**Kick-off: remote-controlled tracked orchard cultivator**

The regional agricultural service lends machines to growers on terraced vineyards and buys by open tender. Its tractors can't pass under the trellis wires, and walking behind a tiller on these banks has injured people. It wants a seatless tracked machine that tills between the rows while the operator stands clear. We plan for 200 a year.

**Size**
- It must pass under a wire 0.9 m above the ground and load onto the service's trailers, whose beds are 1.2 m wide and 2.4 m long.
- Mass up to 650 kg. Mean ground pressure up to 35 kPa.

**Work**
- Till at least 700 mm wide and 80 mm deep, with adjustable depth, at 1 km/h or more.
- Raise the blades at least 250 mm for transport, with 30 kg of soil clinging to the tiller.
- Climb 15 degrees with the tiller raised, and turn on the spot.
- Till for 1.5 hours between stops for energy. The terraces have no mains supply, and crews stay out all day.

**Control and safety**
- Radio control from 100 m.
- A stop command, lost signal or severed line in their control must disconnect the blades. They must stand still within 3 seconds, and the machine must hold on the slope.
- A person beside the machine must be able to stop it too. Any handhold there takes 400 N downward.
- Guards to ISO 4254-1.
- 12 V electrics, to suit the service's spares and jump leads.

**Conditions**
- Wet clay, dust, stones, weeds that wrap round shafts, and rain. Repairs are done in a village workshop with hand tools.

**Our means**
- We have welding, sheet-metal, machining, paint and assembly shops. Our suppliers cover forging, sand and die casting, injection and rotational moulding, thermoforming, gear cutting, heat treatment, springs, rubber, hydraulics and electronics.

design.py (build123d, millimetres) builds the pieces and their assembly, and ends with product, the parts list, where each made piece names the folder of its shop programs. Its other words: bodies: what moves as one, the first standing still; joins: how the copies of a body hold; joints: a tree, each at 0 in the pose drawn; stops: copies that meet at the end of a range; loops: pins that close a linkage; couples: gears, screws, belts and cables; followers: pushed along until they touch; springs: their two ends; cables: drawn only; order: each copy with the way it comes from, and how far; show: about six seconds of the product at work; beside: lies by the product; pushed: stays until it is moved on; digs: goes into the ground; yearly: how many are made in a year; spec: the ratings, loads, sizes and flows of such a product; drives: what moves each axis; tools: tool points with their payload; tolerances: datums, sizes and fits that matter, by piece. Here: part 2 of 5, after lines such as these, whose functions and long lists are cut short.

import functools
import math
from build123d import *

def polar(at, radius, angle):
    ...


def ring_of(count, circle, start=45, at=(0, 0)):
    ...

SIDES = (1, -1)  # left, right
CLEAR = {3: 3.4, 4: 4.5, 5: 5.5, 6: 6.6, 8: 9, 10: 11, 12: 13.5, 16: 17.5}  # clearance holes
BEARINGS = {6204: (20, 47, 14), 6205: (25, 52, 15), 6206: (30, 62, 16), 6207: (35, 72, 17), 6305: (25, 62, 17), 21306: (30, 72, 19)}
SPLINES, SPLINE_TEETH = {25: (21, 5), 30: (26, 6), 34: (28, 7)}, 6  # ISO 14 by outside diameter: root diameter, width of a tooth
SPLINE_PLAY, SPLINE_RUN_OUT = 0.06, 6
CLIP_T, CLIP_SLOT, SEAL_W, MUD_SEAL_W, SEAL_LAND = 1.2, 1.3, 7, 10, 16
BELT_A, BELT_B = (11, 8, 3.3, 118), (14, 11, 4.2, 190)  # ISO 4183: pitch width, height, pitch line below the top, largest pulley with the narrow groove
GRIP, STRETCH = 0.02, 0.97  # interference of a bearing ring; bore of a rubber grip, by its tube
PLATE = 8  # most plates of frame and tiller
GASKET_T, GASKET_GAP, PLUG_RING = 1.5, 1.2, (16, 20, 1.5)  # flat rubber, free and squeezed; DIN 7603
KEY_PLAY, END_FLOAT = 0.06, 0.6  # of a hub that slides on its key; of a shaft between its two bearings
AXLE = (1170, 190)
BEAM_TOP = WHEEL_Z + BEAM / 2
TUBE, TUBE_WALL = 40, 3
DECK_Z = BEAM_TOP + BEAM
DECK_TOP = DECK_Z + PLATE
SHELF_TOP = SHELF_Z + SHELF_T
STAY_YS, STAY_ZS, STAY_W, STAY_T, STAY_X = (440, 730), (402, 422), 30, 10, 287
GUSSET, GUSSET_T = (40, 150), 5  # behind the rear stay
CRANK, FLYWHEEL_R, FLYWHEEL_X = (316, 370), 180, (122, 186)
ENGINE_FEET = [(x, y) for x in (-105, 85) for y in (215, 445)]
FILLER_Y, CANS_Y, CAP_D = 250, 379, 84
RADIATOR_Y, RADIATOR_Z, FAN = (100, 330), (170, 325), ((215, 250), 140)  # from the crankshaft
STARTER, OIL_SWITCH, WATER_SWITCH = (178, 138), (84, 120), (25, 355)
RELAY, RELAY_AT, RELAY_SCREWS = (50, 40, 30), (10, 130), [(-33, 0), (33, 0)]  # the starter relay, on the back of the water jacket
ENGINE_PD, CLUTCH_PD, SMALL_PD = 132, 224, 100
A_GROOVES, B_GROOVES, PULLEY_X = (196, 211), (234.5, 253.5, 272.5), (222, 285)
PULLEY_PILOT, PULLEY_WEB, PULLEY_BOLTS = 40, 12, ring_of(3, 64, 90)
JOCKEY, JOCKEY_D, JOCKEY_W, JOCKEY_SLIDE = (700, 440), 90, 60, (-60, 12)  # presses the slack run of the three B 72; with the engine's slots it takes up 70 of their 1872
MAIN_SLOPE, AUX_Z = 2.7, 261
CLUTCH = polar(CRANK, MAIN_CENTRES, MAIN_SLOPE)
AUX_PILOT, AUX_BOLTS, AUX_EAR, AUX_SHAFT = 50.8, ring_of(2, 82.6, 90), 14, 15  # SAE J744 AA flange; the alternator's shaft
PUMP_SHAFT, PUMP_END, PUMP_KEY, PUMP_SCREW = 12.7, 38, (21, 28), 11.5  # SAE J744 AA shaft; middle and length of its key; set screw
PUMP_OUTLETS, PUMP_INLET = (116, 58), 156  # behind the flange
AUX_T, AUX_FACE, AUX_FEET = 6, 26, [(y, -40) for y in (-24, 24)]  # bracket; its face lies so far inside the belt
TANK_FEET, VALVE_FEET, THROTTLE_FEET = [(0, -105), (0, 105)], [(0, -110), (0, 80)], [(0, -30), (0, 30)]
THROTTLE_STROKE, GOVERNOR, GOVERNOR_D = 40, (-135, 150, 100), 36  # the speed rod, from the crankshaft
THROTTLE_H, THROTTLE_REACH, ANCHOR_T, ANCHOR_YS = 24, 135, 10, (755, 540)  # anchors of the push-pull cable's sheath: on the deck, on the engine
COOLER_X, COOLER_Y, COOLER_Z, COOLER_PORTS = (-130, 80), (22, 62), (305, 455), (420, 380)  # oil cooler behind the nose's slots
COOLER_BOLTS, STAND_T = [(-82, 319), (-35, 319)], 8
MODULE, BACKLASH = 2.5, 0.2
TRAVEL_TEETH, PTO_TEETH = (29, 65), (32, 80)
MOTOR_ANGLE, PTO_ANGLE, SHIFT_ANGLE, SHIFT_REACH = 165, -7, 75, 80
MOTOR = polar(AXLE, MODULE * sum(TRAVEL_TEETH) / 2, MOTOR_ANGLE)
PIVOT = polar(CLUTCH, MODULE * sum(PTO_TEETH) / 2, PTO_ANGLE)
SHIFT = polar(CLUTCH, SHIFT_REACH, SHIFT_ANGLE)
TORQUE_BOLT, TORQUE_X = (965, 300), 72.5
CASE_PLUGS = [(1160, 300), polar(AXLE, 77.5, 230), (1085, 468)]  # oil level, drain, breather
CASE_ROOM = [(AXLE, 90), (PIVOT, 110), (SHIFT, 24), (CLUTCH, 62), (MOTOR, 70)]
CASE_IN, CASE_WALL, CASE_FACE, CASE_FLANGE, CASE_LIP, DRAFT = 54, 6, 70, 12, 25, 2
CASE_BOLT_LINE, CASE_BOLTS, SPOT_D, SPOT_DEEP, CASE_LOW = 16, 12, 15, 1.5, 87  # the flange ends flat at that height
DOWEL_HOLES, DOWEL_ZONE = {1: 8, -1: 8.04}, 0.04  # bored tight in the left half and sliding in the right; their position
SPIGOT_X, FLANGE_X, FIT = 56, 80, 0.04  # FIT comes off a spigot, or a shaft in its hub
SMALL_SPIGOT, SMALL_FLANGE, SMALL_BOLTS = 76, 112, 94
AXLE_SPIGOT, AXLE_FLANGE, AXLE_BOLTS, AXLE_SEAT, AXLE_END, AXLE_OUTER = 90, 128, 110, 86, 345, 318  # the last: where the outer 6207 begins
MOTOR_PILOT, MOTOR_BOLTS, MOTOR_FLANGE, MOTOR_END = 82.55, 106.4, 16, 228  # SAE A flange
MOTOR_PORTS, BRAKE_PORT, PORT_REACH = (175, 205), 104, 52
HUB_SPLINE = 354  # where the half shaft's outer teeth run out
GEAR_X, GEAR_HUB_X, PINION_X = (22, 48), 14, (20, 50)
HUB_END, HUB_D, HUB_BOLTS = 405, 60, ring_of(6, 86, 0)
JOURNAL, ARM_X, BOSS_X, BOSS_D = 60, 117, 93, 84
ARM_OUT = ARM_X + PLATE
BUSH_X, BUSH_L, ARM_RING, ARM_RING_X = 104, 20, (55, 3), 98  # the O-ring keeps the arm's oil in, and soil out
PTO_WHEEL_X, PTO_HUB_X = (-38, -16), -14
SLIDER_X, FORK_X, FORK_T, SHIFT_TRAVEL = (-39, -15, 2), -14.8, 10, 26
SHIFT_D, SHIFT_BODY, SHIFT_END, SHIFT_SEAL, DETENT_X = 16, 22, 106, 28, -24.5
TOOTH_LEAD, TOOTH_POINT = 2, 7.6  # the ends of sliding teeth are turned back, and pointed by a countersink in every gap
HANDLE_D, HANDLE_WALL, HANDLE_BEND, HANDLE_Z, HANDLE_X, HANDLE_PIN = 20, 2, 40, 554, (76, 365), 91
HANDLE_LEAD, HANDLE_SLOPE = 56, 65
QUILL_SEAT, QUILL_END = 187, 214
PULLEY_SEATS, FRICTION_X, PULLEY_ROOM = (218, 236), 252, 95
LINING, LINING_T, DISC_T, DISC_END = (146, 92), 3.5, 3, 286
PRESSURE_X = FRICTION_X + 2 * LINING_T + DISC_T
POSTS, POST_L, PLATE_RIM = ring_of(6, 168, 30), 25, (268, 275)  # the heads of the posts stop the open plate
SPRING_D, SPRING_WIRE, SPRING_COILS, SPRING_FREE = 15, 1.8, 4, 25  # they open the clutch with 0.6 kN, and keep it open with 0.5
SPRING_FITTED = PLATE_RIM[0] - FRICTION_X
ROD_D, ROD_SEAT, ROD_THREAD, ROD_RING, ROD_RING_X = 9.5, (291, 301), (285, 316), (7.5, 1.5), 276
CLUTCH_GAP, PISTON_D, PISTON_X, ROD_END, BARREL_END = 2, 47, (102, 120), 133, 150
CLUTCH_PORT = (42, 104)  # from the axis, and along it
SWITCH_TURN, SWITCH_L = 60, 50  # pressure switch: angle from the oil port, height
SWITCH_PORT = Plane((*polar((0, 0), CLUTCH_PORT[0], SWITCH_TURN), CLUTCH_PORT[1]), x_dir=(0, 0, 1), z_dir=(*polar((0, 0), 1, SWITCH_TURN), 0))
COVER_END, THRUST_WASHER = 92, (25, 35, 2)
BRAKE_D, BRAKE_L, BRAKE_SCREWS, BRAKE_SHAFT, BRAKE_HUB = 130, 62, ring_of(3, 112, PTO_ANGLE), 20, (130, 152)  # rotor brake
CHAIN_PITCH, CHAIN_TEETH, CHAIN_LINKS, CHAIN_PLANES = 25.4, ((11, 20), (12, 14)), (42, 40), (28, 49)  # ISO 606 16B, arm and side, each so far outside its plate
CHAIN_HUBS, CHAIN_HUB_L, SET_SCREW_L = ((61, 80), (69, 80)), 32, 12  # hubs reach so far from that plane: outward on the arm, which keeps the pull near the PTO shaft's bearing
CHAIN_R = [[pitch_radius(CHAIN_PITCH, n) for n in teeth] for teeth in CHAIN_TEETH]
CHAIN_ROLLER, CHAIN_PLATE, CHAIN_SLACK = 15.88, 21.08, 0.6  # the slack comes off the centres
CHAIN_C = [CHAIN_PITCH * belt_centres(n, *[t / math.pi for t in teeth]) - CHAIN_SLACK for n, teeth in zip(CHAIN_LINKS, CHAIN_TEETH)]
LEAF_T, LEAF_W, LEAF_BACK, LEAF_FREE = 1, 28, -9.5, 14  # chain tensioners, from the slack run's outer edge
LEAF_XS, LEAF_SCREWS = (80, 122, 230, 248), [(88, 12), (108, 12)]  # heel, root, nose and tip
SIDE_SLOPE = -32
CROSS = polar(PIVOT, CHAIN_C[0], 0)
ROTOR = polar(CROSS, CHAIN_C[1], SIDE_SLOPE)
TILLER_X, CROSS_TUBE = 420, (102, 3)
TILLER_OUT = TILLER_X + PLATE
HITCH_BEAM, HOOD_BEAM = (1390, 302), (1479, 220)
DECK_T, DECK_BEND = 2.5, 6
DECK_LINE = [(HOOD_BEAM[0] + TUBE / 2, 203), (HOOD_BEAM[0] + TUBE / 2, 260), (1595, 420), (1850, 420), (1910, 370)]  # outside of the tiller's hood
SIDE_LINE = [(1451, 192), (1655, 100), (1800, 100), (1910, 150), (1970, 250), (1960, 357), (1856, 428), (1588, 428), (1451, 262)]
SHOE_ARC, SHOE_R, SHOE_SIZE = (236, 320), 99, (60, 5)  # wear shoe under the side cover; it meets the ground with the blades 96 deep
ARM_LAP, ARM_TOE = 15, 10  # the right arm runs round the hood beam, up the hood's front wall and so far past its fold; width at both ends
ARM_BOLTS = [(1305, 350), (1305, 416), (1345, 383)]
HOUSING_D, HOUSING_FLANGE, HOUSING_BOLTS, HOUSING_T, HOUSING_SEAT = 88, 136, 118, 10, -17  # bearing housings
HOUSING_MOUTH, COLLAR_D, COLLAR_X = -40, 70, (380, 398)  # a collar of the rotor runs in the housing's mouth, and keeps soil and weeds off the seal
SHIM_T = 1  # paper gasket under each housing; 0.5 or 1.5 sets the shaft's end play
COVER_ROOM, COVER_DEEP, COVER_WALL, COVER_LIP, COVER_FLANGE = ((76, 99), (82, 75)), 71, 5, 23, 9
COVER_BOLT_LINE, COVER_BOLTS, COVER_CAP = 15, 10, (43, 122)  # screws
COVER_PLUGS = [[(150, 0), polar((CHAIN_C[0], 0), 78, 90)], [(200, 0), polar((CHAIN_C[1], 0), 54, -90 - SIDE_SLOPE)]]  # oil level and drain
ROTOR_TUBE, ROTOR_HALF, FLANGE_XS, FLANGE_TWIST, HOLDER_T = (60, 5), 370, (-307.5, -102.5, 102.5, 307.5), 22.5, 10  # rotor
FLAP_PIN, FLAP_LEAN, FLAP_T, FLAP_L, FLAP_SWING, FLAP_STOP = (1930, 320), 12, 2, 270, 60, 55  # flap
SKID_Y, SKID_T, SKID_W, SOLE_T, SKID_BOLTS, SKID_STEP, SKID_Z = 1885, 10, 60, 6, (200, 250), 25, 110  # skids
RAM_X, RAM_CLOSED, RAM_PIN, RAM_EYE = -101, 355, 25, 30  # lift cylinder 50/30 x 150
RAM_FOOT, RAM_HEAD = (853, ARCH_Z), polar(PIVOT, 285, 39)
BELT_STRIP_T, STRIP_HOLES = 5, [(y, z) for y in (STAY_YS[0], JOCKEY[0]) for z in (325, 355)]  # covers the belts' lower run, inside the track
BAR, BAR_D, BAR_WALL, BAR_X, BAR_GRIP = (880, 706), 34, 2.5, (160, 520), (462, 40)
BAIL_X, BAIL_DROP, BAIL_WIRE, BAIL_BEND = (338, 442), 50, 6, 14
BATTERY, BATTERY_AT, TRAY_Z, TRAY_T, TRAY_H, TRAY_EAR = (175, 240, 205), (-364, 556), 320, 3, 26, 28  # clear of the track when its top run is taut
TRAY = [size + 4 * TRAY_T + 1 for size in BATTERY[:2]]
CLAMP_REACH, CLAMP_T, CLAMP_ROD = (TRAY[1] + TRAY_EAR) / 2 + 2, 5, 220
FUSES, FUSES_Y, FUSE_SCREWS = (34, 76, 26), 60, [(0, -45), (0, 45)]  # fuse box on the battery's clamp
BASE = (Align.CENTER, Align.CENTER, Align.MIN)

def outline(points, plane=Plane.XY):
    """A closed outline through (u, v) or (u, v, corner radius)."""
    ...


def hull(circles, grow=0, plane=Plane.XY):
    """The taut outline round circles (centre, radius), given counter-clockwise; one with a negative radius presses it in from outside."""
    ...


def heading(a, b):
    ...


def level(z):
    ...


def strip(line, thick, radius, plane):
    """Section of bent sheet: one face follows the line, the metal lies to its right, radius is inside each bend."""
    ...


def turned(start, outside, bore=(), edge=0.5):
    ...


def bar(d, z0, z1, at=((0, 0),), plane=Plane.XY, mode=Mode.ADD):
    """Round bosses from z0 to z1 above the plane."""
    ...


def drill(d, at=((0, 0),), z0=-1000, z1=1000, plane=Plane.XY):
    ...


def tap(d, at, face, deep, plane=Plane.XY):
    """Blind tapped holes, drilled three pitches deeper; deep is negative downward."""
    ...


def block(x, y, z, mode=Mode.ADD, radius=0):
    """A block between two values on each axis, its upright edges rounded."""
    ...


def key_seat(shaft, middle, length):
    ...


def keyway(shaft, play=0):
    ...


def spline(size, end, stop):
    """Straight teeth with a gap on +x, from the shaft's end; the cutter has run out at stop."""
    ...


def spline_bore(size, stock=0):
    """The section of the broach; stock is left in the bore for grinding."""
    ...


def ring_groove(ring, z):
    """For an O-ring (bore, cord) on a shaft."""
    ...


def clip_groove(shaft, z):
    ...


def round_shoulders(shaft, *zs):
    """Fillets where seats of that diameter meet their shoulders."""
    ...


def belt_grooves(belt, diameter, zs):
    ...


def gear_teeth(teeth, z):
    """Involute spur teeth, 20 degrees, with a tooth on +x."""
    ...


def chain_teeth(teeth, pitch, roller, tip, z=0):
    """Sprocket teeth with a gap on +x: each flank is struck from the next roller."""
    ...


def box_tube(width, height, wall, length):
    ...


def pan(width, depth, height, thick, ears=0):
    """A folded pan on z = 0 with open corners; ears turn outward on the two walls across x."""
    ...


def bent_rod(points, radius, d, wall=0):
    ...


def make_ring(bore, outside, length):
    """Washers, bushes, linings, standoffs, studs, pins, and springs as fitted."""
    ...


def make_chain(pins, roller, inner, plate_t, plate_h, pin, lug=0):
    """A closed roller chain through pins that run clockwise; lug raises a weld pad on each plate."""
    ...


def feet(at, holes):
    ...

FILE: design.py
def make_rear_stay():
    """Carries the belt guard, and the jockey pulley in a slot."""
    y, (low, high) = STAY_YS[1], [JOCKEY[1] + slide for slide in JOCKEY_SLIDE]
    front, rear = JOCKEY[0] - 19, y + STAY_W / 2
    with BuildPart() as stay:
        extrude(outline([(front, BEAM_TOP), (front + 40, BEAM_TOP), (front + 40, low - 20, 30), (rear, STAY_ZS[1] - 15, 30), (rear, STAY_ZS[1] + 12, 20), (front + 38, high + 19, 12), (front, high + 19, 12)]), STAY_T)
        extrude(hull([((JOCKEY[0], z), CLEAR[12] / 2) for z in (low, high)]), STAY_T, dir=(0, 0, 1), mode=Mode.SUBTRACT)
        drill(6, [(y, STAY_ZS[1]), *STRIP_HOLES[2:]])
    return stay.part


def make_belt_strip():
    """Its top edge laps inside the belt guard; the notch leaves room for the jockey pulley's bolt, in front of the rear stay."""
    with BuildPart() as cover:
        extrude(outline([(206, 240, 8), (420, 210), (725, 210), (1058, 255, 8), (1058, 352, 8), (945, 352), (800, 381), (716, 392), (716, 365, 4), (684, 365, 4), (684, 394),
                         (540, 395), (420, 388), (245, 352), (206, 352, 8)]), BELT_STRIP_T)
        drill(CLEAR[6], STRIP_HOLES)
    return cover.part


def make_stay_gusset():
    with BuildPart() as gusset:
        extrude(outline([(0, 0), (0, GUSSET[1]), (-8, GUSSET[1]), (-GUSSET[0], 8), (-GUSSET[0], 0)]), GUSSET_T)
    return gusset.part


def make_tray_post():
    return box_tube(TUBE, TUBE, TUBE_WALL, TRAY_Z - BEAM_TOP)


def make_battery_tray():
    """Its length lies along x; the clamp's rods pass through the ears."""
    with BuildPart() as tray:
        add(pan(*TRAY[::-1], TRAY_H, TRAY_T, TRAY_EAR))
        drill(CLEAR[8], [(s * CLAMP_REACH, 0) for s in SIDES])
    return tray.part


def make_battery_clamp():
    with BuildPart() as clamp:
        block((-13, 13), (-CLAMP_REACH - 14, CLAMP_REACH + 14), (0, CLAMP_T), radius=6)
        drill(CLEAR[8], [(0, s * CLAMP_REACH) for s in SIDES])
        drill(5, feet((0, FUSES_Y), FUSE_SCREWS))
    return clamp.part


def make_bar_bracket():
    with BuildPart() as bracket:
        extrude(outline([(BAR[0] - 36, SHELF_TOP), (BAR[0] + 50, SHELF_TOP), (BAR[0] + 28, BAR[1] + 30, 24), (BAR[0] - 30, BAR[1] + 30, 24)]), PLATE)
        drill(BAR_D + 0.4, [BAR])
    return bracket.part


def make_side_bar():
    with BuildPart() as tube:
        bar(BAR_D, *BAR_X)
        drill(BAR_D - 2 * BAR_WALL)
        drill(12, [(0, sum(BAIL_X) / 2)], 0, BAR_D, Plane.XZ)  # M12 x 1 for the stop button
    return tube.part


BAIL = [(BAIL_X[0], 0, -BAR_D / 2), (BAIL_X[0], 0, 8 - BAIL_DROP), (sum(BAIL_X) / 2, 0, -BAIL_DROP - 12), (BAIL_X[1], 0, 8 - BAIL_DROP), (BAIL_X[1], 0, -BAR_D / 2)]


def make_bail():
    return bent_rod(BAIL, BAIL_BEND, BAIL_WIRE)


def make_bar_button():
    with BuildPart() as button:
        turned(-8, [(12, 0), (17, 6), (13, 14), (18, 20)], edge=1)
    return button.part


def make_grip(bore, outside, length):
    with BuildPart() as grip:
        turned(0, [(outside, length)], [(bore, length - 4), (0, length)], edge=1)
    return grip.part


def make_bar_tip():
    with BuildPart() as tip:
        turned(-14, [(BAR_D - 2 * BAR_WALL + 0.8, 0), (22, 14)], edge=3)
    return tip.part


def make_bar_grommet():
    """Shuts the inner end of the side bar round the button's cable"""
    with BuildPart() as grommet:
        turned(-2, [(BAR_D, 0), (BAR_D - 2 * BAR_WALL + 0.8, 10)], [(6.5, 10)])
    return grommet.part


# ================================================================ Engine and its belts
ENGINE_AT = (0, CRANK[0], CRANK[1])  # the engine's pieces are drawn about the crankshaft


def make_engine_block():
    low = DECK_TOP - CRANK[1]
    with BuildPart() as engine:
        block((-125, 105), (-125, 155), (low, low + 20), radius=12)  # feet
        extrude(outline([(-125, low + 20), (155, low + 20), (185, -90, 20), (185, 150, 20), (-110, 150, 40), (-150, 60, 60), (-150, -90, 40)], Plane.YZ.offset(-105)), 205)
        extrude(hull([((0, 0), 85), ((110, 30), 60)], plane=Plane.YZ.offset(-122)), 17)  # timing cover
        bar(130, 100, FLYWHEEL_X[0] - 2, plane=Plane.YZ)  # main bearing
        block((-85, 75), (185, 305), (-82, 90), radius=14)  # cylinder
        block((-78, 68), (305, 380), (-72, 78), radius=14)  # head
        block((-58, 48), (380, 422), (-48, 58), radius=18)  # rocker cover
        block((-95, 95), RADIATOR_Y, (90, RADIATOR_Z[0]), radius=30)  # water jacket
        block((-70, 40), RADIATOR_Y, RADIATOR_Z, radius=8)  # radiator
        bar(FAN[1], 40, 90, [FAN[0]], Plane.YZ)  # fan shroud
        drill(FAN[1] - 8, [FAN[0]], 80, 90, Plane.YZ)
        bar(46, RADIATOR_Z[1], RADIATOR_Z[1] + 24, [(-15, RADIATOR_Y[1] - 45)])  # pressure cap
        bar(20, -138, -105, [OIL_SWITCH], Plane.YZ)
        bar(17, 78, 104, [WATER_SWITCH])
        drill(5, feet(RELAY_AT, RELAY_SCREWS), -RADIATOR_Y[1], 12 - RADIATOR_Y[1], Plane.XZ)
        block((-80, 80), (-100, 80), (150, 192))  # tank bracket
        bar(78, -10, 118, [STARTER], Plane.YZ)
        bar(GOVERNOR_D, -165, -105, [GOVERNOR[1:]], Plane.YZ)  # fuel solenoid and governor
        drill(8.1, [GOVERNOR[::2]], -GOVERNOR[1] - GOVERNOR_D, GOVERNOR_D - GOVERNOR[1], Plane.XZ)
        x, y, z = GOVERNOR
        anchor = ANCHOR_YS[1] - CRANK[0]
        block((x - 9, x + 9), (y, anchor + ANCHOR_T), (z + 12, z + 20))  # arm for the cable's sheath
        block((x - 9, x + 9), (anchor, anchor + ANCHOR_T), (z - 10, z + 20))
        drill(10, [(x, z)], -anchor - ANCHOR_T, -anchor, Plane.XZ)
        drill(50.1, z0=-100, z1=200, plane=Plane.YZ)
        drill(12, [(x, y - CRANK[0]) for x, y in ENGINE_FEET], low, low + 26)
    return engine.part


def make_starter_relay():
    """The engine's loom plugs into its socket, which passes the fuel solenoid's and the switches' cores on."""
    x, y = RELAY[0] / 2, RELAY[1] / 2
    with BuildPart() as relay:
        block((-x, x), (-y, y), (0, RELAY[2]), radius=4)
        block((-x - 15, x + 15), (-8, 8), (0, 3), radius=4)
        drill(CLEAR[5], RELAY_SCREWS)
    return relay.part


def make_speed_rod():
    """Slides in the governor between its two collars; pushed in, the engine runs at full speed."""
    reach = GOVERNOR_D / 2
    with BuildPart() as rod:
        turned(-reach - 6, [(13, -reach), (8, reach + THROTTLE_STROKE), (13, reach + THROTTLE_STROKE + 6)])
    return rod.part


CAP_H = 24


def filler_plane():
    """The fuel cap lies flush in the hood's opening, with room round it for the engine to slide."""
    top, slope = roof(0, FILLER_Y), roof(0, FILLER_Y + 1) - roof(0, FILLER_Y - 1)
    return Plane(top - Vector(ENGINE_AT), x_dir=(1, 0, 0), z_dir=Vector(1, 0, 0).cross(slope)).offset(-1)


def make_fuel_tank():
    with BuildPart() as tank:
        block((-135, 135), (-160, 92), (192, 325), radius=45)
        fillet(tank.edges().group_by(Axis.Z)[-1], 28)
        bar(70, -90, -CAP_H, plane=filler_plane())
    return tank.part


def make_fuel_cap():
    with BuildPart() as cap:
        bar(CAP_D, -CAP_H, 0, plane=filler_plane())
        drill(26, [(s * 20, 0) for s in SIDES], -16, 0, filler_plane())  # finger holes
    return cap.part


def make_air_cleaner():
    with BuildPart() as cleaner:
        bar(104, 100, 245, [(-166, CANS_Y)])
        add(bent_rod([(-50, 348, 78), (-50, 348, 130), (-140, 348, 130)], 24, 34))
    return cleaner.part


def make_silencer():
    """The tail pipe blows out under the deck."""
    x, tail = 148, CANS_Y + 23
    with BuildPart() as silencer:
        bar(90, 100, 245, [(x, CANS_Y)])
        bar(36, 10, 100, [(x, 354)])
        bar(34, 68, x, [(348, 35)], Plane.YZ)
        bar(30, DECK_Z - CRANK[1] - 10, 100, [(x, tail)])
        drill(24, [(x, tail)], z1=100)
    return silencer.part


def make_crankshaft():
    inner, outer = FLYWHEEL_X
    with BuildPart() as crank:
        revolve(outline([(0, -98), (25, -98), (25, inner), (FLYWHEEL_R, inner), (FLYWHEEL_R, inner + 14), (FLYWHEEL_R - 6, inner + 14), (FLYWHEEL_R - 6, outer - 4), (135, outer - 4),
                         (128, inner + 24), (62, inner + 24), (56, outer), (PULLEY_PILOT / 2 - FIT, outer), (PULLEY_PILOT / 2 - FIT, outer + 8), (0, outer + 8)], Plane.XZ), Axis.Z)
        drill(44, ring_of(4, 190))
        drill(10, PULLEY_BOLTS, outer - 22, outer)
    return crank.part


def make_engine_pulley():
    start, end = FLYWHEEL_X[1], PULLEY_X[1]
    with BuildPart() as pulley:
        turned(start, [(ENGINE_PD + 2 * BELT_A[2], PULLEY_X[0]), (ENGINE_PD + 2 * BELT_B[2], end)], [(PULLEY_PILOT, start + PULLEY_WEB), (96, end)])
        belt_grooves(BELT_A, ENGINE_PD, A_GROOVES)
        belt_grooves(BELT_B, ENGINE_PD, B_GROOVES)
        drill(CLEAR[10], PULLEY_BOLTS)
    return pulley.part


def make_small_pulley():
    with BuildPart() as pulley:
        turned(-14, [(36, -10), (SMALL_PD + 2 * BELT_A[2], 10)], [(AUX_SHAFT, 10)])
        belt_grooves(BELT_A, SMALL_PD, [0])
        keyway(AUX_SHAFT)
    return pulley.part


def make_pump_pulley():
    with BuildPart() as pulley:
        turned(AUX_T + 1 - AUX_FACE, [(36, -10), (SMALL_PD + 2 * BELT_A[2], 10)], [(PUMP_SHAFT, 10)])
        belt_grooves(BELT_A, SMALL_PD, [0])
        keyway(PUMP_SHAFT)
        drill(5, [(0, PUMP_SCREW - AUX_FACE)], 0, 18, Plane.YZ)
    return pulley.part


def make_jockey_pulley():
    with BuildPart() as pulley:
        turned(-JOCKEY_W / 2, [(JOCKEY_D, JOCKEY_W / 2)], [(JOCKEY_D - 6, -20), (25.1, 20), (JOCKEY_D - 6, JOCKEY_W / 2)])
    return pulley.part


def make_jockey_spindle():
    end = STAY_X - B_GROOVES[1]
    with BuildPart() as spindle:
        turned(-24, [(32, -20.1), (25, 20.1), (36, end)], [(0, end - 24), (12, end)])
    return spindle.part


def make_aux_bracket():
    """Carries the pump or the alternator, whose shaft lies along z."""
    low = DECK_TOP - AUX_Z
    with BuildPart() as bracket:
        extrude(strip([(low, -58), (low, AUX_T), (56, AUX_T)], AUX_T, 8, Plane.YZ), 42, both=True)
        extrude(outline([(-43, low - 1), (43, low - 1), (43, 10, 20), (16, 56, 8), (-16, 56, 8), (-43, 10, 20)], level(-60)), 70, mode=Mode.INTERSECT)
        drill(AUX_PILOT + 0.4)
        drill(CLEAR[10], AUX_BOLTS)
        drill(CLEAR[8], AUX_FEET, -low - AUX_T, -low, Plane.XZ)
    return bracket.part


def aux_flange():
    extrude(hull([((AUX_PILOT / 2 - 30, 0), 28), (AUX_BOLTS[1], 12), ((30 - AUX_PILOT / 2, 0), 28), (AUX_BOLTS[0], 12)]), -AUX_EAR)
    bar(AUX_PILOT, 0, 5)


def make_pump_body():
    with BuildPart() as pump:
        aux_flange()
        for back in PUMP_OUTLETS:
            block((-34, 34), (-38, 38), (-back - 28, 28 - back), radius=14)
            bar(24, -48, 0, [(0, -back)], Plane.XZ)  # G3/8 outlet
        bar(44, 12 - PUMP_INLET, -AUX_EAR)
        bar(30, -PUMP_INLET, 12 - PUMP_INLET)  # G1/2 inlet
        drill(20.1, z0=-30, z1=10)
        drill(10.3, AUX_BOLTS, -AUX_EAR, 0)
    return pump.part


def make_pump_shaft():
    with BuildPart() as shaft:
        turned(-29, [(20, 4), (PUMP_SHAFT - 0.02, PUMP_END)])
        key_seat(PUMP_SHAFT, *PUMP_KEY)
    return shaft.part


def make_alternator_body():
    with BuildPart() as alternator:
        turned(-92, [(90, -78), (108, -14)], edge=3)
        aux_flange()
        bar(14, -104, -92, [(0, -22)])  # terminals
        drill(AUX_SHAFT + 5.1, z0=-30, z1=10)
        drill(10, AUX_BOLTS, -AUX_EAR - 2, 0)
    return alternator.part


def make_alternator_shaft():
    with BuildPart() as shaft:
        turned(-29, [(AUX_SHAFT + 5, AUX_FACE - 14), (AUX_SHAFT - FIT, AUX_FACE + 9)])
        key_seat(AUX_SHAFT, AUX_FACE - 3, 20)
        drill(6, z0=AUX_FACE - 9, z1=AUX_FACE + 9)
    return shaft.part


FILTER_PORT = (-98, 258)


def make_oil_tank():
    with BuildPart() as tank:
        block((-50, 50), (-140, 140), (0, 235), radius=14)
        bar(46, 235, 262, [(0, 60)])  # filler and breather
        bar(62, 235, 275, [(0, -60)])  # return filter
        bar(22, 60, -FILTER_PORT[0], [(0, FILTER_PORT[1])], Plane.XZ)
        bar(30, 140, 152, [(0, 45)], Plane.XZ)  # G1/2 suction port
        drill(8, TANK_FEET, 0, 16)
    return tank.part


def make_oil_cooler():
    """Drawn as it stands; the fan behind its core draws air through the nose and blows it on through the hood."""
    middle = sum(COOLER_Y) / 2
    with BuildPart() as cooler:
        block(COOLER_X, COOLER_Y, COOLER_Z, radius=4)
        bar(120, -COOLER_Y[1] - 30, -COOLER_Y[1], [(sum(COOLER_X) / 2, COOLER_Z[1] - 61)], Plane.XZ)
        bar(22, COOLER_X[0] - 12, COOLER_X[0], [(middle, z) for z in COOLER_PORTS], Plane.YZ)  # G3/8 ports
        drill(8, COOLER_BOLTS, -COOLER_Y[1], 18 - COOLER_Y[1], Plane.XZ)
    return cooler.part


VALVE_YS, VALVE_PORT, VALVE_TOP = (-66, -22, 22, 66), 37, 74  # lift, left track, right track, clutch
VALVE_FEEDS = [(VALVE_PORT, -138), (VALVE_PORT, -112), (0, -125)]  # two pressure ports and the return


def make_valve_bank():
    with BuildPart() as bank:
        block((-50, 50), (-155, 100), (0, 62), radius=4)
        for y in VALVE_YS:
            block((-22, 22), (y - 19, y + 19), (62, 150), radius=5)  # valve and coils
            bar(22, 62, VALVE_TOP, [(s * VALVE_PORT, y) for s in SIDES])  # G3/8 ports; the spare ones at lift and clutch release the travel brakes
        block((-16, 16), (-66, 66), (150, 166), radius=4)  # coil plug rail
        bar(22, 62, VALVE_TOP, VALVE_FEEDS)
        drill(8, VALVE_FEET, 0, 16)
    return bank.part


def make_throttle_body():
    with BuildPart() as body:
        block((-20, 20), (-48, 48), (0, 42), radius=6)
        bar(24, -120, 0, [(0, THROTTLE_H)], Plane.XZ)
        drill(12.1, [(0, THROTTLE_H)], -120, -10, Plane.XZ)
        drill(6, THROTTLE_FEET, 0, 11)
    return body.part


def make_throttle_rod():
    with BuildPart() as rod:
        bar(12, -THROTTLE_REACH, -11, [(0, THROTTLE_H)], Plane.XZ)
        drill(5, [(THROTTLE_REACH - 7, THROTTLE_H)], plane=Plane.YZ)
    return rod.part


# ================================================================ Transaxle
@functools.cache
def round_case(count, start):
    """Evenly spaced places on the case's flange; the first lies that part of a space from its lowest point."""
    line = hull(CASE_ROOM, CASE_BOLT_LINE).wire()
    lowest = min(range(1000), key=lambda k: line.position_at(k / 1000).Y) / 1000
    return [tuple(line.position_at((lowest + (k + start) / count) % 1))[:2] for k in range(count)]


def bolt_circles():
    """Tapped holes in the side of each case half: thread, places."""
    return [(10, ring_of(4, AXLE_BOLTS, MOTOR_ANGLE + 45, AXLE)), (12, ring_of(2, MOTOR_BOLTS, MOTOR_ANGLE + 90, MOTOR)),
            (8, ring_of(4, SMALL_BOLTS, 45, PIVOT)), (8, ring_of(4, SMALL_BOLTS, 45, CLUTCH)), (12, [TORQUE_BOLT])]


CASE_BORES = [(AXLE_SPIGOT, AXLE), (MOTOR_PILOT, MOTOR), (SMALL_SPIGOT, PIVOT), (SMALL_SPIGOT, CLUTCH), (SHIFT_D, SHIFT)]


def case_bolts():
    return round_case(CASE_BOLTS, 0.5)


def case_dowels():
    return round_case(2, 0.5)


def case_casting(stock=0):
    """A case half as cast, its joint on z = 0; stock lies on the joint and the pads."""
    with BuildPart() as room:
        extrude(hull(CASE_ROOM, 1, level(-5)), CASE_IN + 5, taper=DRAFT)
        fillet(room.edges().group_by(Axis.Z)[-1], 4)
    with BuildPart() as half:
        extrude(hull(CASE_ROOM, CASE_WALL + 1), CASE_IN + CASE_WALL, taper=DRAFT)
        fillet(half.edges().group_by(Axis.Z)[-1], 6)
        spread = stock * math.tan(math.radians(DRAFT))
        with BuildSketch(level(-stock)):
            add(hull(CASE_ROOM, CASE_LIP + spread))
            with Locations((AXLE[0], CASE_LOW - spread)):
                Rectangle(200, 50, align=(Align.CENTER, Align.MAX), mode=Mode.SUBTRACT)
        extrude(amount=CASE_FLANGE + stock, taper=DRAFT)
        pads = [(AXLE, AXLE_FLANGE / 2 + 3), (MOTOR, 66), (PIVOT, 59), (CLUTCH, 59), (SHIFT, 22), (TORQUE_BOLT, 21), *zip(CASE_PLUGS, (16, 15, 16))]
        for at, radius in pads:
            with Locations((*at, CASE_IN)):
                Cone(radius + 1, radius + 1 - 0.06 * (CASE_FACE - CASE_IN + stock), CASE_FACE - CASE_IN + stock, align=BASE)
        rise = CASE_FACE - CASE_FLANGE + stock
        with Locations((SHIFT[0], SHIFT[1] + 22, CASE_FLANGE)):  # for the ball plunger
            Cone(16, 16 - rise * math.tan(math.radians(DRAFT)), rise, align=BASE)
        add(room.part, mode=Mode.SUBTRACT)
    return half.part


def case_half(hand):
    with BuildPart() as half:
        add(case_casting())
        for d, at in CASE_BORES:
            drill(d, [at], CASE_FLANGE)
        for d, places in bolt_circles():
            drill(d, places, CASE_FLANGE + 1)
        drill(SHIFT_SEAL, [SHIFT], CASE_FACE - SEAL_W)
        drill(DOWEL_HOLES[hand], case_dowels(), -1, CASE_FLANGE + 1)
    return half.part


def make_left_case():
    with BuildPart() as half:
        add(case_half(1))
        drill(CLEAR[8], case_bolts())
        drill(SPOT_D, case_bolts(), CASE_FLANGE - SPOT_DEEP)
        drill(16, CASE_PLUGS, CASE_FLANGE)  # M16 x 1.5
    return half.part


def make_right_case():
    with BuildPart() as half:
        add(case_half(-1))
        drill(8, case_bolts())
        drill(10, [(SHIFT[0], -DETENT_X)], -SHIFT[1] - 50, -SHIFT[1], Plane.XZ)  # for the ball plunger
        mirror(about=Plane.YZ, mode=Mode.REPLACE)
    return half.part


def axle_waist():
    """(r, z) of what is left out, as cast, between flange and saddle seat."""
    return [(50, 90), (50, 265), (36, 245), (36, 110)]


def make_axle_housing():
    _, outside, width = BEARINGS[6207]
    with BuildPart() as housing:
        turned(SPIGOT_X, [(AXLE_SPIGOT - FIT, CASE_FACE), (AXLE_FLANGE, FLANGE_X + 2), (AXLE_SEAT, AXLE_END)],
               [(outside - GRIP, SPIGOT_X + width), (62, SPIGOT_X + width + 10), (58, AXLE_OUTER - END_FLOAT), (outside - GRIP, AXLE_END)], edge=1)  # the outer bearing stays off the shoulder
        revolve(outline(axle_waist(), Plane.XZ), Axis.Z, mode=Mode.SUBTRACT)
        drill(CLEAR[10], ring_of(4, AXLE_BOLTS))
    return housing.part


HALF_SHAFT_SPLINES = ((GEAR_HUB_X + 1, SPIGOT_X), (HUB_END - 1, HUB_SPLINE))


def make_half_shaft():
    bore, _, width = BEARINGS[6207]
    with BuildPart() as shaft:
        turned(GEAR_HUB_X + 1, [(34, SPIGOT_X - 1), (bore, SPIGOT_X + width), (42, SPIGOT_X + width + SEAL_LAND), (43, AXLE_OUTER), (bore, HUB_SPLINE), (34, HUB_END - 1)])
        for ends in HALF_SHAFT_SPLINES:
            spline(34, *ends)
        tap(12, [(0, 0)], GEAR_HUB_X + 1, 24)
        tap(12, [(0, 0)], HUB_END - 1, -24)
    return shaft.part


def tooth_leads(teeth, z0, z1):
    """What is turned off the ends of teeth that slide into mesh."""
    tip = tip_circle(teeth) / 2
    return [[(tip - TOOTH_LEAD, z), (tip + 1, z), (tip + 1, z + way * (TOOTH_LEAD + 1))] for z, way in ((z0, 1), (z1, -1))]


def tooth_gaps(teeth):
    return ring_of(teeth, MODULE * teeth, 180 / teeth)


def gear(teeth, z0, z1, start, outside, bore, holes=(), splined=0, entry=None, play=0):
    """A turned blank whose rim from z0 to z1 is hobbed; entry is the end at which its teeth slide into mesh."""
    with BuildPart() as wheel:
        turned(start, [(min(d, MODULE * (teeth - 3)), z) for d, z in outside], bore)
        teeth_ring = Face(gear_teeth(teeth, z0).outer_wire(), [Wire.make_circle(MODULE * (teeth - 4.5) / 2, level(z0))])
        if splined:
            extrude(spline_bore(splined), 1000, both=True, mode=Mode.SUBTRACT)
        else:
            keyway(bore[0][0], play)
        for d, places in holes:
            drill(d, places)
        extrude(teeth_ring, z1 - z0, dir=(0, 0, 1))
        if entry is not None:
            for corners in tooth_leads(teeth, z0, z1):
                revolve(outline(corners, Plane.XZ), Axis.Z, mode=Mode.SUBTRACT)
            way = 1 if entry == z0 else -1
            with Locations(*[Plane((*at, entry - way), x_dir=(*at, 0), z_dir=(0, 0, way)).location for at in tooth_gaps(teeth)]):
                Cone(TOOTH_POINT / 2 + 1, 0, TOOTH_POINT / 2 + 1, align=BASE, mode=Mode.SUBTRACT)
    return wheel.part


def tip_circle(teeth):
    return MODULE * (teeth + 2)


FINAL_HOLES, PTO_HOLES = [(30, ring_of(7, 102, 25))], [(40, ring_of(7, 118, 25)), (CLEAR[6], ring_of(7, 160, 205)[:4:3])]  # to lighten them; the small ones clamp the wheel while its teeth are pointed


def make_final_gear():
    teeth = TRAVEL_TEETH[1]
    return gear(teeth, *GEAR_X, GEAR_HUB_X, [(60, GEAR_X[0]), (tip_circle(teeth), GEAR_X[1]), (60, SPIGOT_X - 3), (46, SPIGOT_X)],
                [(SPLINES[34][0], SPIGOT_X - SPLINE_RUN_OUT), (35.2, SPIGOT_X)], FINAL_HOLES, 34)


def make_motor_pinion():
    return gear(TRAVEL_TEETH[0], *PINION_X, PINION_X[0], [(tip_circle(TRAVEL_TEETH[0]), PINION_X[1])], [(SPLINES[25][0], PINION_X[1] - SPLINE_RUN_OUT), (25.5, PINION_X[1])], splined=25)


def make_pto_wheel():
    teeth = PTO_TEETH[1]
    return gear(teeth, *PTO_WHEEL_X, -SPIGOT_X, [(40, 3 - SPIGOT_X), (56, PTO_WHEEL_X[0]), (tip_circle(teeth), PTO_WHEEL_X[1]), (56, PTO_HUB_X)], [(30, PTO_HUB_X)], PTO_HOLES, entry=PTO_WHEEL_X[1])


def make_sliding_pinion():
    start, face, end = SLIDER_X
    return gear(PTO_TEETH[0], start, face, start, [(tip_circle(PTO_TEETH[0]), face), (48, FORK_X + FORK_T + 0.2), (64, end)], [(30, end)], entry=start, play=KEY_PLAY)


def make_motor_body():
    ears = ring_of(2, MOTOR_BOLTS, 90)
    with BuildPart() as motor:
        extrude(hull([((6, 0), 42), (ears[0], 13), ((-6, 0), 42), (ears[1], 13)], plane=level(CASE_FACE)), MOTOR_FLANGE)
        turned(CASE_FACE - 8, [(MOTOR_PILOT - FIT, 130), (86, 150), (82, 156), (86, MOTOR_END)], edge=1.5)  # brake, gerotor, valve end
        bar(26, 0, PORT_REACH, [(0, x) for x in MOTOR_PORTS], Plane.YZ)  # G3/8 ports
        bar(18, 0, PORT_REACH, [(0, BRAKE_PORT)], Plane.YZ)  # G1/4 brake release
        drill(30.1, z1=120)
        drill(CLEAR[12], ears)
    return motor.part


def make_motor_shaft():
    with BuildPart() as shaft:
        turned(PINION_X[0] + 1, [(25, PINION_X[1]), (30, 119)])
        spline(25, PINION_X[0] + 1, PINION_X[1])
        drill(8, z1=PINION_X[0] + 21)
    return shaft.part


def flanged(outside, bore):
    """A housing with the small spigot and its four-bolt flange."""
    with BuildPart() as housing:
        turned(SPIGOT_X, [(SMALL_SPIGOT - FIT, CASE_FACE), (SMALL_FLANGE, FLANGE_X), *outside], bore, edge=1)
        drill(CLEAR[8], ring_of(4, SMALL_BOLTS))
    return housing.part


def make_trunnion():
    _, outside, width = BEARINGS[6206]
    end = ARM_OUT + 2
    with BuildPart() as trunnion:
        add(flanged([(74, BOSS_X - 0.5), (JOURNAL - 0.08, end)], [(outside - GRIP, SPIGOT_X + width), (42, end - SEAL_W - 1), (47, end)]))
        ring_groove(ARM_RING, ARM_RING_X)
    return trunnion.part


def make_quill():
    _, outside, width = BEARINGS[6206]
    return flanged([(76, QUILL_END)], [(outside + 1, QUILL_SEAT - 4), (outside - GRIP, QUILL_SEAT + width), (47, QUILL_END)])


def make_release_cover():
    _, outside, width = BEARINGS[6305]
    return flanged([(66, COVER_END)], [(outside - GRIP, SPIGOT_X + width), (52, SPIGOT_X + width + 3), (24, COVER_END)])  # M24 x 1.5 for the cylinder


def make_clutch_barrel():
    with BuildPart() as barrel:
        turned(COVER_END - 14, [(24, COVER_END), (66, BARREL_END)], [(12, PISTON_X[0] - CLUTCH_GAP - 0.5), (PISTON_D, BARREL_END)])
        bar(20, 30, CLUTCH_PORT[0], [(0, CLUTCH_PORT[1])], Plane.YZ)  # G1/4 port
        bar(20, -12, 0, plane=SWITCH_PORT)
        drill(10, z0=-10, z1=0, plane=SWITCH_PORT)  # M10 x 1
    return barrel.part


def make_clutch_piston():
    """Hollow; the rod's nut lies on its thrust bearing."""
    with BuildPart() as piston:
        turned(PISTON_X[0], [(PISTON_D - 0.1, PISTON_X[1] - 4), (24, PISTON_X[1])], [(12, PISTON_X[1] - 4), (8.4, PISTON_X[1])])
    return piston.part


SHAFT_END, SPLINE_STOP = CHAIN_PLANES[1] + 7, CHAIN_PLANES[1] - CHAIN_HUB_L - SPLINE_RUN_OUT  # outside a plate

ARM_SPLINE, SIDE_SPLINE = (-ARM_OUT - SHAFT_END, -ARM_OUT - SPLINE_STOP), (TILLER_OUT + SHAFT_END, TILLER_OUT + SPLINE_STOP)
PTO_KEY, BRAKE_KEY = (-(SPIGOT_X + 14) / 2, 36), (sum(BRAKE_HUB) / 2 + 1, 18)  # middle, length


def make_pto_shaft():
    with BuildPart() as shaft:
        turned(-ARM_OUT - SHAFT_END, [(30, PTO_HUB_X), (38, SPIGOT_X - END_FLOAT), (30, BRAKE_HUB[0]), (BRAKE_SHAFT, BRAKE_HUB[1] + 3)], edge=1)
        spline(30, *ARM_SPLINE)
        key_seat(30, *PTO_KEY)
        key_seat(BRAKE_SHAFT, *BRAKE_KEY)
    return shaft.part


def make_brake_body():
    """Springs apply it; its coil lifts it while the clutch is closed."""
    with BuildPart() as brake:
        turned(ARM_OUT, [(BRAKE_D, ARM_OUT + BRAKE_L)], [(JOURNAL + 2, BRAKE_HUB[0] - 1), (40.2, BRAKE_HUB[1] + 1), (24, BRAKE_HUB[1] + 6), (0, ARM_OUT + BRAKE_L)], edge=1)
        drill(CLEAR[6], BRAKE_SCREWS)
    return brake.part


def make_brake_hub():
    with BuildPart() as hub:
        turned(BRAKE_HUB[0], [(40, BRAKE_HUB[1])], [(BRAKE_SHAFT, BRAKE_HUB[1])])
        keyway(BRAKE_SHAFT)
    return hub.part


FEATHER, DISC_KEY = (SLIDER_X[0] + 34, 63), (DISC_END - 16, 28)


def make_clutch_shaft():
    with BuildPart() as shaft:
        turned(-SPIGOT_X - BEARINGS[6305][2], [(25, THRUST_WASHER[2] - SPIGOT_X), (30 - FIT, 40), (36, QUILL_SEAT - END_FLOAT), (30, PULLEY_SEATS[0]), (25, DISC_END + 1)], [(10, DISC_END + 1)])
        clip_groove(25, PULLEY_SEATS[1] + BEARINGS[6205][2])
        key_seat(30, *FEATHER)
        key_seat(25, *DISC_KEY)
    return shaft.part


def make_clutch_pulley():
    _, outside, width = BEARINGS[6205]
    (start, end), (first, second) = PULLEY_X, PULLEY_SEATS
    with BuildPart() as pulley:
        turned(start, [(CLUTCH_PD + 2 * BELT_B[2], end)], [(2 * PULLEY_ROOM, end)])
        revolve(outline([(0, first), (34, first), (35, 236), (39, 240), (64, 240), (70, 234), (PULLEY_ROOM - 3, 234), (PULLEY_ROOM - 1, 231), (PULLEY_ROOM, start + 1),
                         (PULLEY_ROOM + 2, start + 1), (PULLEY_ROOM + 2, FRICTION_X), (0, FRICTION_X)], Plane.XZ), Axis.Z)
        drill(outside - 7)
        drill(outside - GRIP, z1=first + width)
        drill(outside - GRIP, z0=second)
        belt_grooves(BELT_B, CLUTCH_PD, B_GROOVES)
        drill(8, POSTS)
    return pulley.part


def make_clutch_disc():
    start = FRICTION_X + LINING_T
    with BuildPart() as disc:
        turned(start, [(LINING[0], start + DISC_T), (44, DISC_END)], [(25 + FIT, DISC_END)])
        keyway(25, KEY_PLAY)
    return disc.part


def make_pressure_plate():
    with BuildPart() as plate:
        turned(PRESSURE_X, [(LINING[0] + 4, PLATE_RIM[0]), (2 * PULLEY_ROOM - 4, PLATE_RIM[1]), (70, ROD_SEAT[1])], [(54, ROD_SEAT[0]), (8, ROD_SEAT[1])])
        drill(10.2, POSTS)
    return plate.part


def make_clutch_spring():
    return make_ring(SPRING_D - 2 * SPRING_WIRE, SPRING_D, SPRING_FITTED)


def make_pressure_switch():
    """Cuts the rotor brake's current when the clutch loses its oil pressure."""
    with BuildPart() as switch:
        turned(-9, [(10, 0), (24, 30), (18, SWITCH_L)])
    return switch.part


def make_pull_rod():
    """Screwed through the pressure plate and locked, so that it can be set as the linings wear."""
    with BuildPart() as rod:
        turned(-ROD_END, [(8, 6 - PISTON_X[1]), (ROD_D, ROD_THREAD[0]), (8, ROD_THREAD[1])])
        ring_groove(ROD_RING, ROD_RING_X)
        drill(3, [(0, ROD_THREAD[1] - 4.5)], plane=Plane.XZ)  # for a tommy bar
    return rod.part


FORK_PIN = FORK_X + FORK_T / 2
DETENT_W, DETENT_DEEP = 4, 1.5


def make_shift_rod():
    with BuildPart() as rod:
        turned(-CASE_FACE - SHIFT_TRAVEL - 2, [(SHIFT_D - 0.08, -CASE_IN), (SHIFT_BODY - FIT, CASE_IN - SHIFT_TRAVEL), (SHIFT_D - 0.08, SHIFT_END)])
        for z in (DETENT_X, DETENT_X - SHIFT_TRAVEL):
            floor = SHIFT_BODY / 2 - DETENT_DEEP
            revolve(outline([(floor, z - DETENT_W / 2), (SHIFT_BODY, z - DETENT_W / 2), (SHIFT_BODY, z + DETENT_W / 2), (floor, z + DETENT_W / 2)], Plane.XZ), Axis.Z, mode=Mode.SUBTRACT)
        drill(4, [(0, FORK_PIN), (0, HANDLE_PIN)], plane=Plane.XZ)
    return rod.part


def make_shift_fork():
    """The rod lies at the origin, the pinion toward -y."""
    with BuildPart() as fork:
        extrude(hull([((0, 0), 19), ((0, 6 - SHIFT_REACH), 34)]), FORK_T)
        drill(50, [(0, -SHIFT_REACH)])
        block((-40, 40), (-2 * SHIFT_REACH, -SHIFT_REACH), (0, FORK_T), Mode.SUBTRACT)
        drill(SHIFT_BODY)
        drill(4, [(0, FORK_T / 2)], plane=Plane.YZ)
    return fork.part


HANDLE_RISE = HANDLE_Z - SHIFT[1]
HANDLE_KNEE = HANDLE_X[0] + HANDLE_LEAD
HANDLE = [(HANDLE_X[0], 0, 0), (HANDLE_KNEE, 0, 0), (HANDLE_KNEE + HANDLE_RISE / math.tan(math.radians(HANDLE_SLOPE)), 0, HANDLE_RISE), (HANDLE_X[1], 0, HANDLE_RISE)]
PIN_WAY = (0, *polar((0, 0), 1, SHIFT_ANGLE - 90))


def make_shift_handle():
    with BuildPart() as handle:
        add(bent_rod(HANDLE, HANDLE_BEND, HANDLE_D, HANDLE_WALL))
        drill(4, plane=Plane((HANDLE_PIN, 0, 0), z_dir=PIN_WAY))
    return handle.part


PLUNGER_L = 23


def make_plunger_body():
    with BuildPart() as body:
        turned(-PLUNGER_L, [(10, 0)], [(0, -8), (6.1, 0)])
        with BuildSketch(level(-PLUNGER_L)):
            RegularPolygon(2.5, 6, major_radius=False)
        extrude(amount=4, mode=Mode.SUBTRACT)
    return body.part


def make_plunger_ball():
    with BuildPart() as ball:
        with Locations((0, 0, -1)):
            Sphere(3)
    return ball.part


# ================================================================ Tiller
def chain_pins(stage, turn):
    """Pins of a chain whose small sprocket, at the origin, has a gap at turn; and the angle of a gap of the large one."""
    (r1, r2), (n1, n2), centres = CHAIN_R[stage], CHAIN_TEETH[stage], CHAIN_C[stage]
    a = math.degrees(math.asin((r1 - r2) / centres))
    wrap1, wrap2 = n1 * (0.5 + a / 180), n2 * (0.5 - a / 180)
    run, first = (CHAIN_LINKS[stage] - wrap1 - wrap2) / 2, (90 - a - turn) * n1 / 360 % 1
    length = centres * math.cos(math.radians(a))
    on_large = lambda s: 90 - a - (s - run) * 360 / n2
    pins = []
    for s in (k + first for k in range(CHAIN_LINKS[stage])):
        if s < run:
            pins.append(polar(polar((0, 0), r1, 90 - a), length * s / run, -a))
        elif s < run + wrap2:
            pins.append(polar((centres, 0), r2, on_large(s)))
        elif s < 2 * run + wrap2:
            pins.append(polar(polar((centres, 0), r2, a - 90), length * (s - run - wrap2) / run, 180 + a))
        else:
            pins.append(polar((0, 0), r1, a - 90 - (s - 2 * run - wrap2) * 360 / n1))
    return pins, on_large(math.ceil(run) + first)


PTO_TURN = PTO_ANGLE + 180 / PTO_TEETH[1]
CROSS_TURN = chain_pins(0, PTO_TURN)[1]
ROTOR_TURN = chain_pins(1, CROSS_TURN - SIDE_SLOPE)[1] + SIDE_SLOPE


def make_drive_chain(stage, turn):
    return make_chain(chain_pins(stage, turn)[0], CHAIN_ROLLER, 17.02, 3.8, CHAIN_PLATE, 8.28)


def slack_run(stage):
    """Where the outer edge of a chain's lower run begins, and its slope."""
    small, large = CHAIN_R[stage]
    slope = math.degrees(math.asin((small - large) / CHAIN_C[stage]))
    return polar((0, 0), small + CHAIN_PLATE / 2, slope - 90), slope


def leaf_screws(stage, at, turn):
    start, slope = slack_run(stage)
    places = [polar(start, math.hypot(*p), heading((0, 0), p) + slope) for p in LEAF_SCREWS]
    return [polar(at, math.hypot(*p), heading((0, 0), p) + turn) for p in places]


def tensioner(stage):
    """A spring leaf on a foot; it is bent further than it sits, and presses the slack run with 30 N."""
    heel, root, nose, tip = LEAF_XS
    low = CHAIN_PLANES[stage] - LEAF_W / 2
    with BuildPart() as leaf:
        extrude(strip([(24, 0), (LEAF_BACK, 0), (LEAF_BACK, low + LEAF_W)], LEAF_T, 4 * LEAF_T, Plane.YZ.offset(heel)), root - heel - 6)
        extrude(strip([(tip, -LEAF_T - 4), (nose, -LEAF_T), (root, LEAF_BACK), (heel, LEAF_BACK)], LEAF_T, 6 * LEAF_T, level(low)), LEAF_W)
        drill(CLEAR[6], LEAF_SCREWS)
    return leaf.part


def make_side_tensioner():
    return tensioner(1)


def make_arm_tensioner():
    with BuildPart() as leaf:
        add(tensioner(0))
        mirror(about=Plane.XZ, mode=Mode.REPLACE)
    return leaf.part


def make_chain_sprocket(stage, driven, limiter=0):
    """A 16B sprocket, hub toward -z; a torque limiter adds its ratchet, springs and nut on the other side."""
    hub = CHAIN_HUBS[stage][driven]
    with BuildPart() as sprocket:
        extrude(chain_teeth(CHAIN_TEETH[stage][driven], CHAIN_PITCH, CHAIN_ROLLER, CHAIN_R[stage][driven] + 5.6, -8), 16)
        bar(hub, -CHAIN_HUB_L, 0)
        if limiter:
            turned(8, [(70, 30), (62, 44), (54, limiter)], edge=1)
        extrude(spline_bore(30), 100, both=True, mode=Mode.SUBTRACT)
        if not (stage and driven):
            drill(8, [(0, -20)], -hub, 0, Plane.XZ)
    return sprocket.part


def cover_room(stage):
    return list(zip([(0, 0), (CHAIN_C[stage], 0)], COVER_ROOM[stage]))


def cover_bolts(stage, at=(0, 0), slope=0):
    """Four screws round each end of a chain cover and one on each flank."""
    (_, small), (far, large) = cover_room(stage)
    ends = [polar(c, r + COVER_BOLT_LINE, a) for c, r, angles in (((0, 0), small, (95, 150, 210, 265)), (far, large, (-88, -30, 30, 88))) for a in angles]
    places = ends + [tuple((u + v) / 2 for u, v in zip(ends[a], ends[b])) for a, b in ((3, 4), (7, 0))]
    return [polar(at, math.hypot(*p), heading((0, 0), p) + slope) for p in places]


def cover_casting(stage, stock=0):
    """The side cover has a cap over the torque limiter."""
    radius, top = COVER_CAP
    with BuildPart() as room:
        extrude(hull(cover_room(stage), 0, level(-5)), COVER_DEEP + 5, taper=DRAFT)
        if stage:
            extrude(hull([((0, 0), radius - COVER_WALL + 2)], 0, level(COVER_DEEP)), top - COVER_DEEP - COVER_WALL, taper=DRAFT)
        fillet([e for e in room.edges() if e.bounding_box().min.Z > 1], 4)
    with BuildPart() as cover:
        extrude(hull(cover_room(stage), COVER_WALL), COVER_DEEP + COVER_WALL, taper=DRAFT)
        if stage:
            extrude(hull([((0, 0), radius + 2)], 0, level(COVER_DEEP + COVER_WALL)), top - COVER_DEEP - COVER_WALL, taper=DRAFT)
        fillet([e for e in cover.edges() if e.bounding_box().min.Z > 1], 8)
        extrude(hull(cover_room(stage), COVER_LIP + stock * math.tan(math.radians(DRAFT)), level(-stock)), COVER_FLANGE + stock, taper=DRAFT)
        fillet(cover.faces().filter_by_position(Axis.Z, COVER_FLANGE - 0.1, COVER_FLANGE + 0.1).filter_by(Plane.XY)[0].inner_wires()[0].edges(), 3)
        with Locations(*[(*at, COVER_DEEP + 1) for at in COVER_PLUGS[stage]]):
            Cone(16, 15, COVER_WALL + 6 + stock, align=BASE)
        add(room.part, mode=Mode.SUBTRACT)
    return cover.part


def chain_cover(stage):
    with BuildPart() as cover:
        add(cover_casting(stage))
        drill(CLEAR[6], cover_bolts(stage))
        drill(12, cover_bolts(stage), COVER_FLANGE - SPOT_DEEP)
        drill(16, COVER_PLUGS[stage])  # M16 x 1.5
    return cover.part


def make_arm_cover():
    return chain_cover(0)


def make_side_cover():
    return chain_cover(1)


def gasket(stage):
    with BuildPart() as sheet:
        extrude(hull(cover_room(stage), COVER_LIP), GASKET_T)
        extrude(hull(cover_room(stage)), GASKET_T, mode=Mode.SUBTRACT)
        drill(CLEAR[6], cover_bolts(stage))
    return sheet.part


def make_arm_gasket():
    return gasket(0)


def make_side_gasket():
    return gasket(1)


def housing_seat(at):
    drill(HOUSING_D + 0.3, [at])
    drill(8, ring_of(4, HOUSING_BOLTS, 45, at))


def flap_stop():
    return polar(FLAP_PIN, FLAP_STOP, FLAP_LEAN - 95)


def side_plate():
    """What both ends of the tiller have: the rotor's seat, the flap's pins and the skid's bolts."""
    extrude(outline([(*p, 12) for p in SIDE_LINE]), PLATE)
    housing_seat(ROTOR)
    drill(8, [FLAP_PIN, flap_stop()])
    drill(10, [(SKID_Y, z) for z in SKID_BOLTS])


def make_right_plate():
    with BuildPart() as plate:
        side_plate()
        block((ROTOR[0] - 31, ROTOR[0] + 31), (0, ROTOR[1]), (0, PLATE), Mode.SUBTRACT)  # the rotor comes in from below
    return plate.part


def beam_corner():
    return ((HITCH_BEAM[0] - 14, HITCH_BEAM[1] - 14), 18)


def make_left_plate():
    with BuildPart() as plate:
        extrude(hull([(CROSS, COVER_ROOM[1][0] + COVER_LIP), beam_corner(), (ROTOR, SHOE_R + SHOE_SIZE[1] + 2), ((SIDE_LINE[-2][0], 416), 11)]), PLATE)
        side_plate()
        housing_seat(CROSS)
        drill(6, cover_bolts(1, CROSS, SIDE_SLOPE) + leaf_screws(1, CROSS, SIDE_SLOPE))
    return plate.part


def make_right_arm():
    small, large = [r + COVER_LIP for r in COVER_ROOM[0]]
    knee, fold = [(*p, DECK_BEND + DECK_T) for p in DECK_LINE[1:3]]
    front, top, corner = HOOD_BEAM[0] - TUBE / 2, HOOD_BEAM[1] + TUBE / 2, 2 * TUBE_WALL
    low, end = top - TUBE + corner, fold[0] + ARM_LAP
    with BuildPart() as arm:
        extrude(hull([(PIVOT, small), (CROSS, large)]), PLATE)
        extrude(hull([(CROSS, 100), (RAM_HEAD, 30)]), PLATE)
        extrude(outline([(HITCH_BEAM[0] - 35, 280), (front - ARM_TOE, low), (front, low), (front, top, corner), (knee[0], top), knee, fold,
                         (end, fold[1]), (end, fold[1] + ARM_TOE), polar(CROSS, large, 65)]), PLATE)
        drill(BOSS_D + 0.3, [PIVOT])
        housing_seat(CROSS)
        drill(RAM_PIN + 0.3, [RAM_HEAD])
        drill(6, cover_bolts(0, PIVOT) + leaf_screws(0, PIVOT, 0))
    return arm.part


def make_left_arm():
    with BuildPart() as arm:
        extrude(hull([(PIVOT, BRAKE_D / 2 + 2), (ARM_BOLTS[0], 20), (ARM_BOLTS[2], 20), (ARM_BOLTS[1], 20)]), PLATE)
        drill(6, feet(PIVOT, BRAKE_SCREWS))
        drill(BOSS_D + 0.3, [PIVOT])
        drill(CLEAR[12], ARM_BOLTS)
    return arm.part


def make_arm_lug():
    with BuildPart() as lug:
        extrude(hull([(ARM_BOLTS[0], 20), (CROSS, 64), (ARM_BOLTS[1], 20)]), PLATE)
        extrude(outline([(HITCH_BEAM[0] - 14, HITCH_BEAM[1] + TUBE / 2), (HITCH_BEAM[0] + 14, HITCH_BEAM[1] + TUBE / 2), (HITCH_BEAM[0] + 14, 335), (HITCH_BEAM[0] - 14, 335)]), PLATE)
        block((ARM_BOLTS[0][0], CROSS[0] + 64), (280, HITCH_BEAM[1] + TUBE / 2), (0, PLATE), Mode.SUBTRACT)
        drill(CROSS_TUBE[0] + 0.4, [CROSS])
        drill(CLEAR[12], ARM_BOLTS)
    return lug.part


def make_mast_plate():
    with BuildPart() as mast:
        extrude(hull([(CROSS, 62), (RAM_HEAD, 30)]), PLATE)
        drill(CROSS_TUBE[0] + 0.4, [CROSS])
        drill(RAM_PIN + 0.3, [RAM_HEAD])
    return mast.part


def make_arm_boss():
    with BuildPart() as boss:
        turned(BOSS_X, [(BOSS_D, ARM_OUT)], [(JOURNAL + 0.2, BUSH_X), (JOURNAL + 5, ARM_OUT)], edge=1)
    return boss.part


def make_cross_tube():
    return make_ring(CROSS_TUBE[0] - 2 * CROSS_TUBE[1], CROSS_TUBE[0], ARM_X + TILLER_X)


def make_hitch_beam():
    return box_tube(TUBE, TUBE, TUBE_WALL, ARM_X + TILLER_X)


def make_hood_beam():
    return box_tube(TUBE, TUBE, TUBE_WALL, 2 * TILLER_X)


def make_tiller_hood():
    with BuildPart() as hood:
        extrude(strip(DECK_LINE, DECK_T, DECK_BEND, Plane.YZ), TILLER_X, both=True)
    return hood.part


def make_bearing_housing():
    _, outside, width = BEARINGS[21306]
    with BuildPart() as housing:
        turned(HOUSING_MOUTH, [(HOUSING_D, 0), (HOUSING_FLANGE, HOUSING_T)], [(outside - GRIP, HOUSING_SEAT + width), (62, HOUSING_T)], edge=1)
        drill(CLEAR[8], ring_of(4, HOUSING_BOLTS))
    return housing.part


def make_housing_gasket():
    with BuildPart() as shim:
        bar(HOUSING_FLANGE, 0, SHIM_T)
        drill(HOUSING_D + 0.5)
        drill(CLEAR[8], ring_of(4, HOUSING_BOLTS))
    return shim.part


CROSS_SEATS = (-ARM_OUT - SHIM_T - HOUSING_SEAT, TILLER_OUT + SHIM_T + HOUSING_SEAT)
LIMITER_SPLINE = (SIDE_SPLINE[0] + 40, SIDE_SPLINE[1])
ROTOR_SPACER = (30.2, 40, TILLER_OUT + CHAIN_PLANES[1] - CHAIN_HUB_L - CROSS_SEATS[1] - BEARINGS[21306][2])


def make_cross_shaft():
    with BuildPart() as shaft:
        turned(-ARM_OUT - SHAFT_END, [(30, CROSS_SEATS[0]), (40, CROSS_SEATS[0] + SEAL_LAND), (42, CROSS_SEATS[1] - SEAL_LAND), (40, CROSS_SEATS[1]), (30, LIMITER_SPLINE[0])], edge=1)
        round_shoulders(30, *CROSS_SEATS)
        for ends in (ARM_SPLINE, LIMITER_SPLINE):
            spline(30, *ends)
    return shaft.part


def rotor_stub(end):
    d, wall = ROTOR_TUBE
    turned(ROTOR_HALF - 40, [(d - 2 * wall - 0.2, ROTOR_HALF), (d, COLLAR_X[0]), (COLLAR_D, COLLAR_X[1]), (40, CROSS_SEATS[1]), (30, end)], edge=1)


def make_drive_stub():
    with BuildPart() as stub:
        rotor_stub(TILLER_OUT + SHAFT_END)
        round_shoulders(30, CROSS_SEATS[1])
        spline(30, *SIDE_SPLINE)
        tap(12, [(0, 0)], SIDE_SPLINE[0], -24)
    return stub.part


def make_end_stub():
    with BuildPart() as stub:
        rotor_stub(CROSS_SEATS[1] + BEARINGS[21306][2])
    return stub.part


def make_rotor_tube():
    return make_ring(ROTOR_TUBE[0] - 2 * ROTOR_TUBE[1], ROTOR_TUBE[0], 2 * ROTOR_HALF)
